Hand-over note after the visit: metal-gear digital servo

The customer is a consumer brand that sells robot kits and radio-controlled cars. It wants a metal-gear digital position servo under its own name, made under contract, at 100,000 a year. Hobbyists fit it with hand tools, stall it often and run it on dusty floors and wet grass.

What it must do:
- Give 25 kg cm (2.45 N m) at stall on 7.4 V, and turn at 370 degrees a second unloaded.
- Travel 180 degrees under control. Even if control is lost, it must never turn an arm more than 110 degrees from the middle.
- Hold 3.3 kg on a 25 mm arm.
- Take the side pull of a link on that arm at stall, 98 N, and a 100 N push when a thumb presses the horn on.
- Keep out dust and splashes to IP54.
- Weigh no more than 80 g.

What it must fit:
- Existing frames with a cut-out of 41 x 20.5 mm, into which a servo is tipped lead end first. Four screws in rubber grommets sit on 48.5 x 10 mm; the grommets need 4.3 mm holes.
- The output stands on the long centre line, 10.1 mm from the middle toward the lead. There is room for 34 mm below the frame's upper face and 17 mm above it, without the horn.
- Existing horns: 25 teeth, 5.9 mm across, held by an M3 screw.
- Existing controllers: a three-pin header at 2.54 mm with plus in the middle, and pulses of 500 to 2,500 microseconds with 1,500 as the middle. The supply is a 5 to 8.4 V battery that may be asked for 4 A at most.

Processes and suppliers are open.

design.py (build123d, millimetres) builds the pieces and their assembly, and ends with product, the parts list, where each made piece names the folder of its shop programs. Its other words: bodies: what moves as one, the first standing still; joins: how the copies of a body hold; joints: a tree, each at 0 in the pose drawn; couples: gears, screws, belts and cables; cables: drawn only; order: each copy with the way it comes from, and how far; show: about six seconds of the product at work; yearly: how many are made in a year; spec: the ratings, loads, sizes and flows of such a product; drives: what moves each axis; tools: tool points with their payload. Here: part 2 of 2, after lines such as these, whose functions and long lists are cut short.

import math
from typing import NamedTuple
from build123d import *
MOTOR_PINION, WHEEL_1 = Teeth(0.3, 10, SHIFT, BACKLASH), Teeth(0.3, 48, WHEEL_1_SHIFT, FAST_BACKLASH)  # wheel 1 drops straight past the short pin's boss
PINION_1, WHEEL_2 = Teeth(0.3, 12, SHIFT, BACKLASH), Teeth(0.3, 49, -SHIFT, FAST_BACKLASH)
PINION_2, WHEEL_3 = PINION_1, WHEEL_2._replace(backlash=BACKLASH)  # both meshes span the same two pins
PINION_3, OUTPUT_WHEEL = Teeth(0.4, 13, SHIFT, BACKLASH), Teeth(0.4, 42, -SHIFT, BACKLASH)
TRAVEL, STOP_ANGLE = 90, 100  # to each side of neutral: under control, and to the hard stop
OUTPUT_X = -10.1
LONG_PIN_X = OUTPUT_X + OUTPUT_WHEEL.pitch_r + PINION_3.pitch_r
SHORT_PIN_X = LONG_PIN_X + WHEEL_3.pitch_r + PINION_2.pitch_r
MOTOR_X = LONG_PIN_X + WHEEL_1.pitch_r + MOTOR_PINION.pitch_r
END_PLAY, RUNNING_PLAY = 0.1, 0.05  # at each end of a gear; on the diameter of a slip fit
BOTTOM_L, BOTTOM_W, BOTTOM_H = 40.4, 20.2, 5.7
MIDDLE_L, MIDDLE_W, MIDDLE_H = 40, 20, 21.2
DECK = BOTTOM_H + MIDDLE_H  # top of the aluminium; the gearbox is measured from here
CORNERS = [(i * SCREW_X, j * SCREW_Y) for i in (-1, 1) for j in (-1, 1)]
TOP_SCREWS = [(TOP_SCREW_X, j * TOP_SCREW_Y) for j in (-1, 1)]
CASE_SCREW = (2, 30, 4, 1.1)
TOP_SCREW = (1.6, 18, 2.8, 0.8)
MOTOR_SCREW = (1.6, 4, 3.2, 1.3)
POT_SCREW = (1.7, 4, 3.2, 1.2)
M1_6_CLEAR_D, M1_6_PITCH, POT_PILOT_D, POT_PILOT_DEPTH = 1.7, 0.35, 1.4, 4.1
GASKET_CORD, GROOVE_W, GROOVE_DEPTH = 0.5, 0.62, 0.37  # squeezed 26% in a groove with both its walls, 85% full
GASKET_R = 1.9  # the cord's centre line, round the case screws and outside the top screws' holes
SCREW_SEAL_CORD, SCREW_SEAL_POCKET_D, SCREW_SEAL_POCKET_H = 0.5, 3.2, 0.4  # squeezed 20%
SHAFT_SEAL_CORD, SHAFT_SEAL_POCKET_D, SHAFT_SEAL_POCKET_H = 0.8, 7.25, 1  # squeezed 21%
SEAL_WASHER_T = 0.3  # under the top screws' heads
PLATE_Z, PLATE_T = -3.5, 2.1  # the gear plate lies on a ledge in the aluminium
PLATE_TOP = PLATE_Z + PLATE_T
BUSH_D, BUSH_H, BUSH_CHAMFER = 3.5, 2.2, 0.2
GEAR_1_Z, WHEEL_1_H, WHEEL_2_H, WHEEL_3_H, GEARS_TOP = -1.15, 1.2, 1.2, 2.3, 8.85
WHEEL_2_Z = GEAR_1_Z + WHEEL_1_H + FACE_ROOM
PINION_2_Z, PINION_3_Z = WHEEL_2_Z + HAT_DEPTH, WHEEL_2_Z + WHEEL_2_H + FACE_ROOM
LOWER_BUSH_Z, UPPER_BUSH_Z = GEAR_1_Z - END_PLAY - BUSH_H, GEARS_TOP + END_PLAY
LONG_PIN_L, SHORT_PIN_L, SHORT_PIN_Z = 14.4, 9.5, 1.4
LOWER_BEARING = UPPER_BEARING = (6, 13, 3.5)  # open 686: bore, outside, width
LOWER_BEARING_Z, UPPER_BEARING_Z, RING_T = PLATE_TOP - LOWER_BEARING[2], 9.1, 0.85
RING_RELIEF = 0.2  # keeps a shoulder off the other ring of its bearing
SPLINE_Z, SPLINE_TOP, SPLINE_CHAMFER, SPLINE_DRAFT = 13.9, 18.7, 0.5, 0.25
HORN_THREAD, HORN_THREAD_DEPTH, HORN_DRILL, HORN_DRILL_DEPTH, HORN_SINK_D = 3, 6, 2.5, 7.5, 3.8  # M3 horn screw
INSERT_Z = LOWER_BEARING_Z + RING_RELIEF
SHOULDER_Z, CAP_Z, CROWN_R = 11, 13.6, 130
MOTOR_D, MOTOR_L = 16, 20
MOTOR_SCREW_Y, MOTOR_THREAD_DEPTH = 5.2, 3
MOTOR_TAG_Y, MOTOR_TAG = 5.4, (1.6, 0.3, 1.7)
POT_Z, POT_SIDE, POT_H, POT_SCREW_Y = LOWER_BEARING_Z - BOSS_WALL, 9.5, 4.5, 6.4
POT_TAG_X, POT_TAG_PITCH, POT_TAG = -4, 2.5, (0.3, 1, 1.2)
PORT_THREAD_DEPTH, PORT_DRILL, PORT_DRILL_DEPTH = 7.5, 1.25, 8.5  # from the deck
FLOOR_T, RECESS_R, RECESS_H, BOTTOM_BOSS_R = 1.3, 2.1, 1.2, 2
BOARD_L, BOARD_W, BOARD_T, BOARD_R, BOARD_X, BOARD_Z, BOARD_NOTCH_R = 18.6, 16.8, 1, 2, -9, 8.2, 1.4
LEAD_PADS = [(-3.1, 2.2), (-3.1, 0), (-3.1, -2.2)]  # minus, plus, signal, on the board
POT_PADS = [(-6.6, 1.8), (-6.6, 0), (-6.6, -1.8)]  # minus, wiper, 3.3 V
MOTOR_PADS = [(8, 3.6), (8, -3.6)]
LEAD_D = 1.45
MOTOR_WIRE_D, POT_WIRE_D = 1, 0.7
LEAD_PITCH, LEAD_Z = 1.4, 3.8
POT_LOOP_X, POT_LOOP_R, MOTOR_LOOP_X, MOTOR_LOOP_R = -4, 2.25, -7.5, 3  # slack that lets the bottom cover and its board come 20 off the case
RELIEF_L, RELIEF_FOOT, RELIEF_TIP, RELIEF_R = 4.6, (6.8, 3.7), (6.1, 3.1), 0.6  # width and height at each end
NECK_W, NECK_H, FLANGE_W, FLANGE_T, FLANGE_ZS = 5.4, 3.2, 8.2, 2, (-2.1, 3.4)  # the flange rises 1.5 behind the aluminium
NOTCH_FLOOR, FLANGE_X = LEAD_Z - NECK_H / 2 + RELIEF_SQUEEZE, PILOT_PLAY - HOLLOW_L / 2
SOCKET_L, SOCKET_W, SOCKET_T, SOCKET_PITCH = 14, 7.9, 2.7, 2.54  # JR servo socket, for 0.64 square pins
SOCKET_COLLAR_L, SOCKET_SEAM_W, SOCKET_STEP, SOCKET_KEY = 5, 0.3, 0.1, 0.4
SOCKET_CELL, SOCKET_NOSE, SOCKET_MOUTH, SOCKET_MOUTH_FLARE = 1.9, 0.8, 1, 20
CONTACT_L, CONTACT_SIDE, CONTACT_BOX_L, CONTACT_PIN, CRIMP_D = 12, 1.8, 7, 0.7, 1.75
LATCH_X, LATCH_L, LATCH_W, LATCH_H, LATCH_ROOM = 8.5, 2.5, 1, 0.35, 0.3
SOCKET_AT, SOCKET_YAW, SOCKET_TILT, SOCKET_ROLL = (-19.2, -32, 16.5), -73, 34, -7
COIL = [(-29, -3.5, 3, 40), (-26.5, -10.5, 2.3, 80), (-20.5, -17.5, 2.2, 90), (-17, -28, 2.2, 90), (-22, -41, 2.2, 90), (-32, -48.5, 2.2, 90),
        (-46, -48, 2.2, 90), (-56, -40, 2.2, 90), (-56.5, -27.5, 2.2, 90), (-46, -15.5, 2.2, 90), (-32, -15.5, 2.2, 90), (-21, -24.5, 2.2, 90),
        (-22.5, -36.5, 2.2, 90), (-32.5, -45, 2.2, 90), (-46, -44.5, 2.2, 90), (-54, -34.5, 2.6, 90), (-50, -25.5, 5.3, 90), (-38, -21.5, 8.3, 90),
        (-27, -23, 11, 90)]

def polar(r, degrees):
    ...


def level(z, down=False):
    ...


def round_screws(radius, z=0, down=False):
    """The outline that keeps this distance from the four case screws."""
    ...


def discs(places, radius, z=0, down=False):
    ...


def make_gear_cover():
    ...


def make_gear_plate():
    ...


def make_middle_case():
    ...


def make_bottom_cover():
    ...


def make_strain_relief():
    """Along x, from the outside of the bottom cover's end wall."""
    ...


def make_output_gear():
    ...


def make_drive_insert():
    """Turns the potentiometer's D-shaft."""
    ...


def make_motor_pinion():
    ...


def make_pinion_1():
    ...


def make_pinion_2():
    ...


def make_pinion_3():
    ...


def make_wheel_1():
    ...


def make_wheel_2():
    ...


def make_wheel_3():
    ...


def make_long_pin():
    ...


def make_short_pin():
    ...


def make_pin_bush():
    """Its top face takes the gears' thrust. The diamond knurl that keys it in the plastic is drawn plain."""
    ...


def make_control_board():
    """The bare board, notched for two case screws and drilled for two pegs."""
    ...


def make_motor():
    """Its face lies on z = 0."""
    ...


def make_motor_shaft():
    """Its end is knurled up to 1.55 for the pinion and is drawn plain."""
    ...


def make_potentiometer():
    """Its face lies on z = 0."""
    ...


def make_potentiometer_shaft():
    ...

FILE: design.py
def bearing_ring(size, outer):
    bore, outside, width = size
    race = bore / 2 + RING_T
    with BuildPart() as ring:
        with BuildSketch():
            Circle(outside / 2 if outer else race)
            Circle(race + RUNNING_PLAY if outer else bore / 2, mode=Mode.SUBTRACT)
        extrude(amount=width)
        if outer:
            for z in (0, width - RING_RELIEF):
                extrude(discs([(0, 0)], outside / 2 - RING_T, z), amount=RING_RELIEF, mode=Mode.SUBTRACT)
    return ring.part


def screw(d, length, head_d, head_h):
    """A pan head screw with a cross recess; the head bears on z = 0."""
    with BuildPart() as part:
        extrude(discs([(0, 0)], head_d / 2), amount=head_h)
        fillet(part.edges().sort_by(Axis.Z)[-1], head_h / 2)
        extrude(discs([(0, 0)], d / 2), amount=-length)
        chamfer(part.edges().sort_by(Axis.Z)[0], d / 8)
        with BuildSketch(level(head_h, down=True)):
            Rectangle(d, d / 4)
            Rectangle(d / 4, d)
        extrude(amount=0.7 * head_h, mode=Mode.SUBTRACT)
    return part.part


def o_ring(bore, cord):
    with BuildPart() as ring:
        Torus((bore + cord) / 2, cord / 2)
    return ring.part


def make_sealing_washer():
    with BuildPart() as washer:
        extrude(discs([(0, 0)], TOP_SCREW[2] / 2), amount=SEAL_WASHER_T)
        Hole(TOP_SCREW[0] / 2)
    return washer.part


def make_case_gasket():
    """An O-ring, as it lies stretched in its groove."""
    with BuildPart() as gasket:
        path = round_screws(GASKET_R).wire()
        with BuildSketch(Plane(path @ 0, z_dir=path % 0)):
            Circle(GASKET_CORD / 2)
        sweep(path=path)
    return gasket.part


def make_socket_housing():
    """Along x, from the end at which the wires enter."""
    with BuildPart() as housing:
        with BuildSketch(Plane.YZ):
            Rectangle(SOCKET_T, SOCKET_W)
            chamfer(vertices().group_by(Axis.X)[-1], SOCKET_KEY)
        extrude(amount=SOCKET_L)
        with Locations((SOCKET_COLLAR_L, -SOCKET_T / 2, 0)):
            Box(SOCKET_SEAM_W, 2 * SOCKET_STEP, SOCKET_W, mode=Mode.SUBTRACT)
        with BuildSketch(Plane.YZ):
            with GridLocations(0, SOCKET_PITCH, 1, 3):
                Rectangle(SOCKET_CELL, SOCKET_CELL)
        extrude(amount=SOCKET_L - SOCKET_NOSE, mode=Mode.SUBTRACT)
        with BuildSketch(Plane.YZ.offset(SOCKET_L - SOCKET_NOSE)):
            with GridLocations(0, SOCKET_PITCH, 1, 3):
                Rectangle(SOCKET_MOUTH, SOCKET_MOUTH)
        extrude(amount=SOCKET_NOSE, taper=-SOCKET_MOUTH_FLARE, mode=Mode.SUBTRACT)
        with Locations(*[(LATCH_X, 0, k * SOCKET_PITCH) for k in (-1, 0, 1)]):
            Box(LATCH_L + LATCH_ROOM, SOCKET_T, LATCH_W + LATCH_ROOM, align=(Align.MIN, Align.MIN, Align.CENTER), mode=Mode.SUBTRACT)
    return housing.part


def make_socket_contact():
    """Along x as it sits in its housing: crimp barrel, latch and box."""
    nose = SOCKET_L - SOCKET_NOSE
    with BuildPart() as contact:
        with BuildSketch(Plane.YZ.offset(nose)):
            Rectangle(CONTACT_SIDE, CONTACT_SIDE)
            Rectangle(CONTACT_PIN, CONTACT_PIN, mode=Mode.SUBTRACT)
        extrude(amount=-CONTACT_BOX_L)
        with BuildSketch(Plane.YZ.offset(nose - CONTACT_BOX_L)):
            Circle(CRIMP_D / 2)
            Circle(LEAD_D / 2, mode=Mode.SUBTRACT)
        extrude(amount=CONTACT_BOX_L - CONTACT_L)
        with BuildSketch():
            Polygon((LATCH_X, CONTACT_SIDE / 2), (LATCH_X + LATCH_L, CONTACT_SIDE / 2), (LATCH_X, SOCKET_CELL / 2 + LATCH_H), align=None)
        extrude(amount=LATCH_W / 2, both=True)
    return contact.part


# ================================================================ places
def meshed(driver, turn, toward, follower):
    """How far the follower, which lies at the angle `toward` from the driver, is turned to be in mesh."""
    return toward + 180 + 180 / follower.count - (turn - toward) * driver.count / follower.count


GEAR_3_TURN = meshed(OUTPUT_WHEEL, 0, 0, PINION_3)
GEAR_2_TURN = meshed(WHEEL_3, GEAR_3_TURN, 0, PINION_2)
GEAR_1_TURN = meshed(WHEEL_2, GEAR_2_TURN, 180, PINION_1)
MOTOR_TURN = meshed(WHEEL_1, GEAR_1_TURN, 0, MOTOR_PINION)
PLATE_BUSHES = [Location((LONG_PIN_X, 0, LOWER_BUSH_Z))]
COVER_BUSHES = [Location((x, 0, UPPER_BUSH_Z + BUSH_H), (180, 0, 0)) for x in (LONG_PIN_X, SHORT_PIN_X)]
SOCKET = Location(SOCKET_AT) * Rotation(0, 0, SOCKET_YAW) * Rotation(0, -SOCKET_TILT, 0) * Rotation(SOCKET_ROLL, 0, 0)


def on_deck(x=0, y=0, z=0, turn=0, flipped=False):
    return Location((x, y, DECK + z), (180 if flipped else 0, 0, turn))


def lead_wire(k):
    """Points and directions of one wire from its pad to its contact; k is 1 for minus, 0 for plus, -1 for the signal."""
    pad_x, pad_y = LEAD_PADS[1 - k]
    mouth = Vector(-BOTTOM_L / 2 - RELIEF_L, k * LEAD_PITCH, LEAD_Z)
    entry, crimp = ((SOCKET * Location((x, 0, k * SOCKET_PITCH))).position for x in (0, SOCKET_L - SOCKET_NOSE - CONTACT_BOX_L))
    middle = [Vector(mouth.X, 0, LEAD_Z), *[Vector(p[:3]) for p in COIL], SOCKET.position]
    way = [((BOARD_X + pad_x, pad_y, BOARD_Z), (0, 0, -1)), ((FLANGE_X + FLANGE_T, mouth.Y, LEAD_Z), (-1, 0, 0)), (mouth, (-1, 0, 0))]
    for before, here, after, (*_, twist) in zip(middle, middle[1:], middle[2:], COIL):
        ahead = ((after - here).normalized() + (here - before).normalized()).normalized()
        flat, up = polar(k * LEAD_PITCH, twist)
        way.append((here + Vector(ahead.Y, -ahead.X, 0).normalized() * flat + Vector(0, 0, up), ahead))
    return way + [(p, (crimp - entry).normalized()) for p in (entry, crimp)]


def motor_wire(k):
    """From its pad back under the board, round a sloping loop and along the floor to its tag."""
    pad_x, pad_y = MOTOR_PADS[k]
    way = math.copysign(1, pad_y)
    foot, tag = Vector(BOARD_X + pad_x, pad_y, BOARD_Z), Vector(MOTOR_X - MOTOR_TAG[0] / 2, way * MOTOR_TAG_Y, DECK + PLATE_Z - MOTOR_L - MOTOR_WIRE_D)
    high, low = Vector(MOTOR_LOOP_X, way * MOTOR_WIRE_D / 2, BOARD_Z - MOTOR_LOOP_R), Vector(MOTOR_LOOP_X, tag.Y, FLOOR_T + MOTOR_WIRE_D / 2 + END_PLAY)
    return [(foot, (0, 0, -1)), (((foot.X + high.X) / 2, (foot.Y + high.Y) / 2, high.Z), (-1, -way / 2, 0)), (high, (-1, 0, 0)),
            ((high + low) / 2 - Vector(MOTOR_LOOP_R, 0, 0), (low - high).normalized()), (low, (1, 0, 0)), (tag, (1, 0, 0))]


def pot_wire(k):
    """From its pad along over the board, round an upright loop and back under the potentiometer to its tag."""
    pad_x, pad_y = POT_PADS[k]
    tag = (OUTPUT_X + POT_TAG_X + POT_TAG[0] / 2, (1 - k) * POT_TAG_PITCH, DECK + POT_Z - POT_H - POT_TAG[2] / 2)
    foot, y, high = (BOARD_X + pad_x, pad_y, BOARD_Z + BOARD_T), tag[1], tag[2]
    low = high - 2 * POT_LOOP_R
    return [(foot, (0, 0, 1)), ((foot[0] + POT_LOOP_R, pad_y, low), (1, 0, 0)), ((POT_LOOP_X, y, low), (1, 0, 0)),
            ((POT_LOOP_X + POT_LOOP_R, y, low + POT_LOOP_R), (0, 0, 1)), ((POT_LOOP_X, y, high), (-1, 0, 0)), (tag, (-1, 0, 0))]


def cable(d, colour, way):
    return {"d": d, "finish": f"{colour} plastic", "through": [["case", list(point), list(direction)] for point, direction in way]}


def male(size, pitch):
    return [{"male": True, "d": size[0], "pitch": pitch, "from": [0, 0, 0], "to": [0, 0, -size[1]]}]


def put(*copies, side=1, travel=15):
    """A step of the assembly, straight from above (1) or below (-1)."""
    return {"put": list(copies), "from": [0, 0, side], "travel": travel}


def each(name, count):
    return [f"{name}-{k + 1}" for k in range(count)]


def shaft(name, x, **more):
    return {"name": name, "type": "hinge", "on": "case", "moves": name, "at": [x, 0, DECK], "axis": [0, 0, 1], **more}


def mesh(follows, drive, small, large, between):
    return {"follows": follows, "drive": drive, "ratio": -large.count / small.count, "between": between}


if __name__ == "__main__":
    bush, gasket, contact = make_pin_bush(), make_case_gasket(), make_socket_contact()
    case_screw, top_screw, motor_screw, pot_screw = (screw(*size) for size in (CASE_SCREW, TOP_SCREW, MOTOR_SCREW, POT_SCREW))
    screw_seal, washer = o_ring(CASE_SCREW[0], SCREW_SEAL_CORD), make_sealing_washer()
    assembly = Compound(children=[
        Location() * make_bottom_cover(),  # Bottom cover-1
        Location((0, 0, BOTTOM_H)) * make_middle_case(),  # Middle case-1
        on_deck() * make_gear_plate(),  # Gear plate-1
        on_deck() * make_gear_cover(),  # Gear cover-1
        on_deck(OUTPUT_X) * make_output_gear(),  # Output gear-1
        on_deck(OUTPUT_X, z=INSERT_Z) * make_drive_insert(),  # Drive insert-1
        on_deck(OUTPUT_X, z=LOWER_BEARING_Z) * bearing_ring(LOWER_BEARING, False),  # Lower bearing inner ring-1
        on_deck(OUTPUT_X, z=LOWER_BEARING_Z) * bearing_ring(LOWER_BEARING, True),  # Lower bearing outer ring-1
        on_deck(OUTPUT_X, z=UPPER_BEARING_Z) * bearing_ring(UPPER_BEARING, False),  # Upper bearing inner ring-1
        on_deck(OUTPUT_X, z=UPPER_BEARING_Z) * bearing_ring(UPPER_BEARING, True),  # Upper bearing outer ring-1
        on_deck(LONG_PIN_X, z=PINION_3_Z, turn=GEAR_3_TURN) * make_pinion_3(),  # Third pinion-1
        on_deck(LONG_PIN_X, z=GEARS_TOP - WHEEL_3_H, turn=GEAR_3_TURN) * make_wheel_3(),  # Third wheel-1
        on_deck(SHORT_PIN_X, z=PINION_2_Z, turn=GEAR_2_TURN) * make_pinion_2(),  # Second pinion-1
        on_deck(SHORT_PIN_X, z=WHEEL_2_Z, turn=GEAR_2_TURN) * make_wheel_2(),  # Second wheel-1
        on_deck(LONG_PIN_X, z=GEAR_1_Z, turn=GEAR_1_TURN) * make_pinion_1(),  # First pinion-1
        on_deck(LONG_PIN_X, z=GEAR_1_Z, turn=GEAR_1_TURN) * make_wheel_1(),  # First wheel-1
        on_deck(MOTOR_X, z=PLATE_TOP, turn=MOTOR_TURN) * make_motor_pinion(),  # Motor pinion-1
        on_deck(LONG_PIN_X, z=PLATE_Z) * make_long_pin(),  # Long pin-1
        on_deck(SHORT_PIN_X, z=SHORT_PIN_Z) * make_short_pin(),  # Short pin-1
        *[on_deck() * place * bush for place in PLATE_BUSHES + COVER_BUSHES],  # Pin bush
        on_deck(MOTOR_X, z=PLATE_Z) * make_motor(),  # Motor-1
        on_deck(MOTOR_X, z=PLATE_Z - MOTOR_L + END_PLAY) * make_motor_shaft(),  # Motor shaft-1
        on_deck(OUTPUT_X, z=POT_Z) * make_potentiometer(),  # Potentiometer-1
        on_deck(OUTPUT_X, z=POT_Z) * make_potentiometer_shaft(),  # Potentiometer shaft-1
        Location((BOARD_X, 0, BOARD_Z)) * make_control_board(),  # Control board-1
        Location((-BOTTOM_L / 2, 0, LEAD_Z)) * make_strain_relief(),  # Strain relief-1
        on_deck(z=GROOVE_DEPTH / 2) * gasket,  # Case gasket-1
        Location((0, 0, BOTTOM_H - GROOVE_DEPTH / 2)) * gasket,  # Case gasket-2
        on_deck(OUTPUT_X, z=UPPER_BEARING_Z + UPPER_BEARING[2] + SHAFT_SEAL_POCKET_H - SHAFT_SEAL_CORD / 2) * o_ring(UPPER_BEARING[0], SHAFT_SEAL_CORD),  # Shaft O-ring-1
        *[Location((x, y, RECESS_H + SCREW_SEAL_POCKET_H / 2)) * screw_seal for x, y in CORNERS],  # Screw O-ring
        *[Location((x, y, RECESS_H), (180, 0, 0)) * case_screw for x, y in CORNERS],  # Case screw
        *[on_deck(x, y, SHOULDER_Z) * washer for x, y in TOP_SCREWS],  # Sealing washer
        *[on_deck(x, y, SHOULDER_Z + SEAL_WASHER_T) * top_screw for x, y in TOP_SCREWS],  # Top screw
        *[on_deck(MOTOR_X, way * MOTOR_SCREW_Y, PLATE_TOP) * motor_screw for way in (-1, 1)],  # Motor screw
        *[on_deck(OUTPUT_X, way * POT_SCREW_Y, POT_Z - POT_H, flipped=True) * pot_screw for way in (-1, 1)],  # Potentiometer screw
        SOCKET * make_socket_housing(),  # Socket housing-1
        *[SOCKET * Location((0, 0, k * SOCKET_PITCH)) * contact for k in (1, 0, -1)],  # Socket contact
    ])

MOTOR_NAME = "brushed iron-core DC motor 16 x 20 with knurled shaft, 7.4 V, 18000 rpm, 13.5 mN m and 3.6 A at stall"
POT_NAME = "servo potentiometer 5 kOhm with D-shaft, 270 degrees"
NYLON = {"material": "PA6-GF30", "finish": "#262628 plastic"}
BRASS = {"material": "brass C360", "finish": "brass"}
STEEL = {"material": "case-hardening steel 16MnCr5", "finish": "steel"}
NITRILE = {"material": "rubber NBR", "finish": "black rubber"}
BOUGHT_STEEL = {"material": "steel", "finish": "steel"}

product = {
    "name": "25 kg metal-gear digital servo",
    "yearly": 100000,
    "pieces": {
        "Gear cover": {"folder": "gear_cover", **NYLON},
        "Gear plate": {"folder": "gear_plate", **NYLON},
        "Bottom cover": {"folder": "bottom_cover", **NYLON},
        "Middle case": {"folder": "middle_case", "material": "aluminium 6063-T6", "finish": "#14a0e6 anodised aluminium",
                        "threads": [{"male": False, "d": TOP_SCREW[0], "pitch": M1_6_PITCH, "from": [x, y, MIDDLE_H + PLATE_Z], "to": [x, y, MIDDLE_H - PORT_THREAD_DEPTH]} for x, y in TOP_SCREWS]},
        "Output gear": {"folder": "output_gear", "material": STEEL["material"], "finish": "nickel",
                        "threads": [{"male": False, "d": HORN_THREAD, "pitch": 0.5, "from": [0, 0, SPLINE_TOP], "to": [0, 0, SPLINE_TOP - HORN_THREAD_DEPTH]}]},
        "Third pinion": {"folder": "pinion_3", **STEEL},
        "Third wheel": {"folder": "wheel_3", **STEEL},
        "Second pinion": {"folder": "pinion_2", **STEEL},
        "Second wheel": {"folder": "wheel_2", **STEEL},
        "First pinion": {"folder": "pinion_1", **STEEL},
        "First wheel": {"folder": "wheel_1", **BRASS},
        "Motor pinion": {"folder": "motor_pinion", **BRASS},
        "Long pin": {"folder": "long_pin", "material": "bearing steel 100Cr6", "finish": "steel"},
        "Short pin": {"folder": "short_pin", "material": "bearing steel 100Cr6", "finish": "steel"},
        "Pin bush": {"folder": "pin_bush", **BRASS},
        "Drive insert": {"folder": "drive_insert", "material": "acetal (POM)", "finish": "white plastic"},
        "Strain relief": {"folder": "strain_relief", "material": "TPE", "finish": "black rubber"},
        "Control board": {"folder": "control_board", "material": "FR4", "finish": "green plastic"},
        "Motor": {"bought": MOTOR_NAME, "material": "steel", "finish": "zinc steel", "grams": 19.6,
                  "threads": [{"male": False, "d": MOTOR_SCREW[0], "pitch": M1_6_PITCH, "from": [0, way * MOTOR_SCREW_Y, 0], "to": [0, way * MOTOR_SCREW_Y, -MOTOR_THREAD_DEPTH]} for way in (-1, 1)]},
        "Motor shaft": {"bought": MOTOR_NAME, **BOUGHT_STEEL, "grams": 0.35},
        "Potentiometer": {"bought": POT_NAME, "material": "PBT-GF30", "finish": "dark grey plastic", "grams": 1},
        "Potentiometer shaft": {"bought": POT_NAME, **BOUGHT_STEEL, "grams": 0.2},
        "Upper bearing inner ring": {"bought": "open ball bearing 686, 6 x 13 x 3.5", **BOUGHT_STEEL, "grams": 0.5},
        "Upper bearing outer ring": {"bought": "open ball bearing 686, 6 x 13 x 3.5", **BOUGHT_STEEL, "grams": 1.4},
        "Lower bearing inner ring": {"bought": "open ball bearing 686, 6 x 13 x 3.5", **BOUGHT_STEEL, "grams": 0.5},
        "Lower bearing outer ring": {"bought": "open ball bearing 686, 6 x 13 x 3.5", **BOUGHT_STEEL, "grams": 1.4},
        "Case screw": {"bought": "thread-forming wafer head screw 2 x 30", "material": "steel", "finish": "blackened steel", "threads": male(CASE_SCREW, -0.4)},
        "Top screw": {"bought": "small pan head screw M1.6 x 18 with locking patch", "material": "steel", "finish": "nickel", "threads": male(TOP_SCREW, M1_6_PITCH)},
        "Motor screw": {"bought": "ISO7045 M1.6x4"},  # bought with a locking patch
        "Potentiometer screw": {"bought": "thread-forming pan head screw 1.7 x 4", "material": "steel", "finish": "nickel", "threads": male(POT_SCREW, -0.5)},
        "Case gasket": {"bought": "O-ring 34 x 0.5, NBR", **NITRILE},
        "Shaft O-ring": {"bought": "ORING 6x0.8", **NITRILE},
        "Screw O-ring": {"bought": "ORING 2x0.5", **NITRILE},
        "Sealing washer": {"bought": "nylon sealing washer 1.6 x 2.8 x 0.3", "material": "PA6", "finish": "black plastic"},
        "Socket housing": {"bought": "JR servo socket housing, 3 way, 2.54 pitch", "material": "PBT-GF30", "finish": "black plastic", "grams": 0.3},
        "Socket contact": {"bought": "crimp socket contact for 0.64 pins, 22 AWG, 3 A lasting and 5 A peak", "material": "phosphor bronze", "finish": "gold", "grams": 0.07},
    },
    "bodies": {
        "case": ["Middle case-1"],
        "output": ["Output gear-1", "Drive insert-1", "Potentiometer shaft-1", "Upper bearing inner ring-1", "Lower bearing inner ring-1"],
        "third gear": ["Third pinion-1", "Third wheel-1"],
        "second gear": ["Second pinion-1", "Second wheel-1"],
        "first gear": ["First pinion-1", "First wheel-1"],
        "rotor": ["Motor shaft-1", "Motor pinion-1"],
    },
    "joins": [
        ["Motor pinion-1", "Motor shaft-1", "press"],
        *[[f"{name} pinion-1", f"{name} wheel-1", "press"] for name in ("First", "Second", "Third")],
        ["Drive insert-1", "Output gear-1", "press"],
        ["Potentiometer shaft-1", "Drive insert-1", "press"],
        # the output gear's collar shuts both bearings in against their shoulders
        ["Lower bearing outer ring-1", "Gear plate-1", "press"],
        ["Upper bearing outer ring-1", "Gear cover-1", "press"],
        ["Motor-1", "Middle case-1", "glue"],  # heat-conducting silicone, 0.05 thick: 0.1 K/W from the can to the aluminium
        ["Control board-1", "Bottom cover-1", "press"],
        ["Gear plate-1", "Pin bush-1", "overmould"],
        *[["Gear cover-1", name, "overmould"] for name in ("Pin bush-2", "Pin bush-3")],
        *[[name, "Socket housing-1", "snap"] for name in each("Socket contact", 3)],
    ],
    "joints": [
        shaft("output", OUTPUT_X, range=[-TRAVEL, TRAVEL]),  # the controller's range; the dog meets its lugs at STOP_ANGLE
        shaft("third gear", LONG_PIN_X),
        shaft("second gear", SHORT_PIN_X),
        shaft("first gear", LONG_PIN_X),
        shaft("rotor", MOTOR_X),
    ],
    "couples": [
        mesh("third gear", "output", PINION_3, OUTPUT_WHEEL, ["Third pinion-1", "Output gear-1"]),
        mesh("second gear", "third gear", PINION_2, WHEEL_3, ["Second pinion-1", "Third wheel-1"]),
        mesh("first gear", "second gear", PINION_1, WHEEL_2, ["First pinion-1", "Second wheel-1"]),
        mesh("rotor", "first gear", MOTOR_PINION, WHEEL_1, ["Motor pinion-1", "First wheel-1"]),
    ],
    # 13.5 mN m x 259 x 0.74 to 0.81, less 5% lost in lead, fuse and bridge, gives 2.5 to 2.7 N m at stall; a third of it is rated; 18000 rpm / 258.6 = 418 degrees a second, less the drag of gears and seal
    "drives": [{"joint": "output", "by": ["Motor-1", "Motor shaft-1"], "rated": 0.82, "peak": 2.45, "speed": 370, "brake": False}],
    "tools": [{"on": "Output gear-1", "at": [OUTPUT_X, 0, DECK + SPLINE_TOP], "payload_kg": 3.3}],
    # Supply rail: 7.4 V (5 to 8.4) from the user's battery, 3.6 A at stall, by the red and brown wires (22 AWG) to J1 of the board and its 4 A fuse F1.
    # Logic rail: 3.3 V, 10 mA, from regulator U1; it feeds controller U2, the thermistor and the potentiometer.
    # Motor: H-bridge Q1 to Q4 (35 A transistors) with four gate lines and an interlock in each leg, by the two 24 AWG wires from J2.
    # Motor current: shunt R8, lifted 0.3 V by R15, to U2's comparator, which is zeroed while the bridge is off and chops the drive at 3.6 A;
    # after 2 s of stall the limit falls to the rated 1.25 A.
    # Motor heat: thermistor R11, at the board's edge by the motor's seat, to an analogue input of U2; the drive is cut above 70 C.
    # Potentiometer: an analogue input of U2, by the three 30 AWG wires from J3; R12 pulls a lost wiper out of range, which cuts the drive.
    # Command: pulses of 500 to 2500 us on the orange wire, to a timer input of U2.
    # There is no holding brake, fan or stop button: the bridge brakes the motor by shorting it, and the user cuts the supply.
    "cables": [
        *[cable(LEAD_D, colour, lead_wire(k)) for k, colour in ((1, "#5a2f28"), (0, "#e8231c"), (-1, "#f7931a"))],
        *[cable(MOTOR_WIRE_D, colour, motor_wire(k)) for k, colour in enumerate(("red", "black"))],
        *[cable(POT_WIRE_D, colour, pot_wire(k)) for k, colour in enumerate(("black", "white", "red"))],
    ],
    "order": [
        {"group": "drive", "steps": [{"put": ["Motor-1", "Motor shaft-1"]}, put("Motor pinion-1")]},
        {"group": "deck", "steps": [
            {"put": ["Gear plate-1"]},
            put("Pin bush-1"),  # it comes moulded in
            put("Lower bearing inner ring-1", "Lower bearing outer ring-1"),
            put("@drive", side=-1),
            put(*each("Motor screw", 2))]},
        {"group": "gear 1", "steps": [{"put": ["First wheel-1"]}, put("First pinion-1")]},
        # the steel wheels are pressed on their pinions soft; each pair is then hardened as one
        {"group": "gear 2", "steps": [{"put": ["Second wheel-1"]}, put("Second pinion-1")]},
        {"group": "gear 3", "steps": [{"put": ["Third pinion-1"]}, put("Third wheel-1")]},
        {"group": "output gear", "steps": [{"put": ["Output gear-1"]}, put("Drive insert-1", side=-1)]},
        {"group": "top", "steps": [
            {"put": ["Gear cover-1"]},
            put("Pin bush-2", "Pin bush-3", side=-1),  # they come moulded in
            put("Case gasket-1", "Shaft O-ring-1", side=-1),
            put("Upper bearing inner ring-1", "Upper bearing outer ring-1", side=-1)]},
        # on the bench the lead is threaded through the strain relief, and it and the motor's wires are soldered to the board; relief and board then stay in the bottom cover
        {"group": "bottom", "steps": [
            {"put": ["Bottom cover-1"]},
            put("Strain relief-1", "Control board-1"),
            put("Case gasket-2"),
            put(*each("Screw O-ring", 4), side=-1)]},
        {"group": "socket", "steps": [
            {"put": ["Socket housing-1"]},
            {"put": each("Socket contact", 3), "from": list(-SOCKET.x_axis.direction), "travel": SOCKET_L}]},
        {"put": ["Middle case-1"]},
        put("@deck", travel=30),  # the motor's can is buttered with silicone first
        put("Long pin-1", "Short pin-1"),
        put("@gear 1", travel=20),
        put("@gear 2"),
        put("@output gear", travel=20),
        put("@gear 3", travel=20),
        put("@top", travel=22),
        put(*each("Sealing washer", 2)),
        put(*each("Top screw", 2), travel=20),
        # the potentiometer comes with its wires; its D-shaft enters the insert one way only, and centres the body before the screws are driven
        put("Potentiometer-1", "Potentiometer shaft-1", side=-1, travel=25),
        put(*each("Potentiometer screw", 2), side=-1, travel=25),
        # with the bottom held 15 off the case, two wires are soldered to the motor's tags and three into the board from above; their loops take up this travel
        put("@bottom", side=-1),
        put(*each("Case screw", 4), side=-1, travel=35),
        {"put": ["@socket"], "from": [0, -1, 0], "travel": 15},  # it is crimped on the lead, and hangs on that alone
    ],

    "show": [
        {"move": {"output": TRAVEL}, "seconds": 1.2},
        {"move": {"output": -TRAVEL}, "seconds": 2},
        {"move": {"output": TRAVEL / 2}, "seconds": 1.6},
        {"move": {"output": 0}, "seconds": 1.2},
    ],
    "spec": {
        "grams": 75,
        "volts": 7.4,
        "watts": 27,
        "ip": 54,  # the rating that the seals are laid out for
        "mates": [["Output gear-1", "M3"]],
        "loads": [
            {"joint": "output", "newton_metres": 2.45},
            {"on": "Output gear-1", "newtons": 98, "way": [0, 1, 0], "at": [OUTPUT_X, 0, DECK + SPLINE_TOP]},  # a link on the 25 mm arm, at stall
            {"on": "Output gear-1", "newtons": 100, "way": [0, 0, -1], "at": [OUTPUT_X, 0, DECK + SPLINE_TOP]},  # a thumb that pushes the horn on
        ],
    },
}
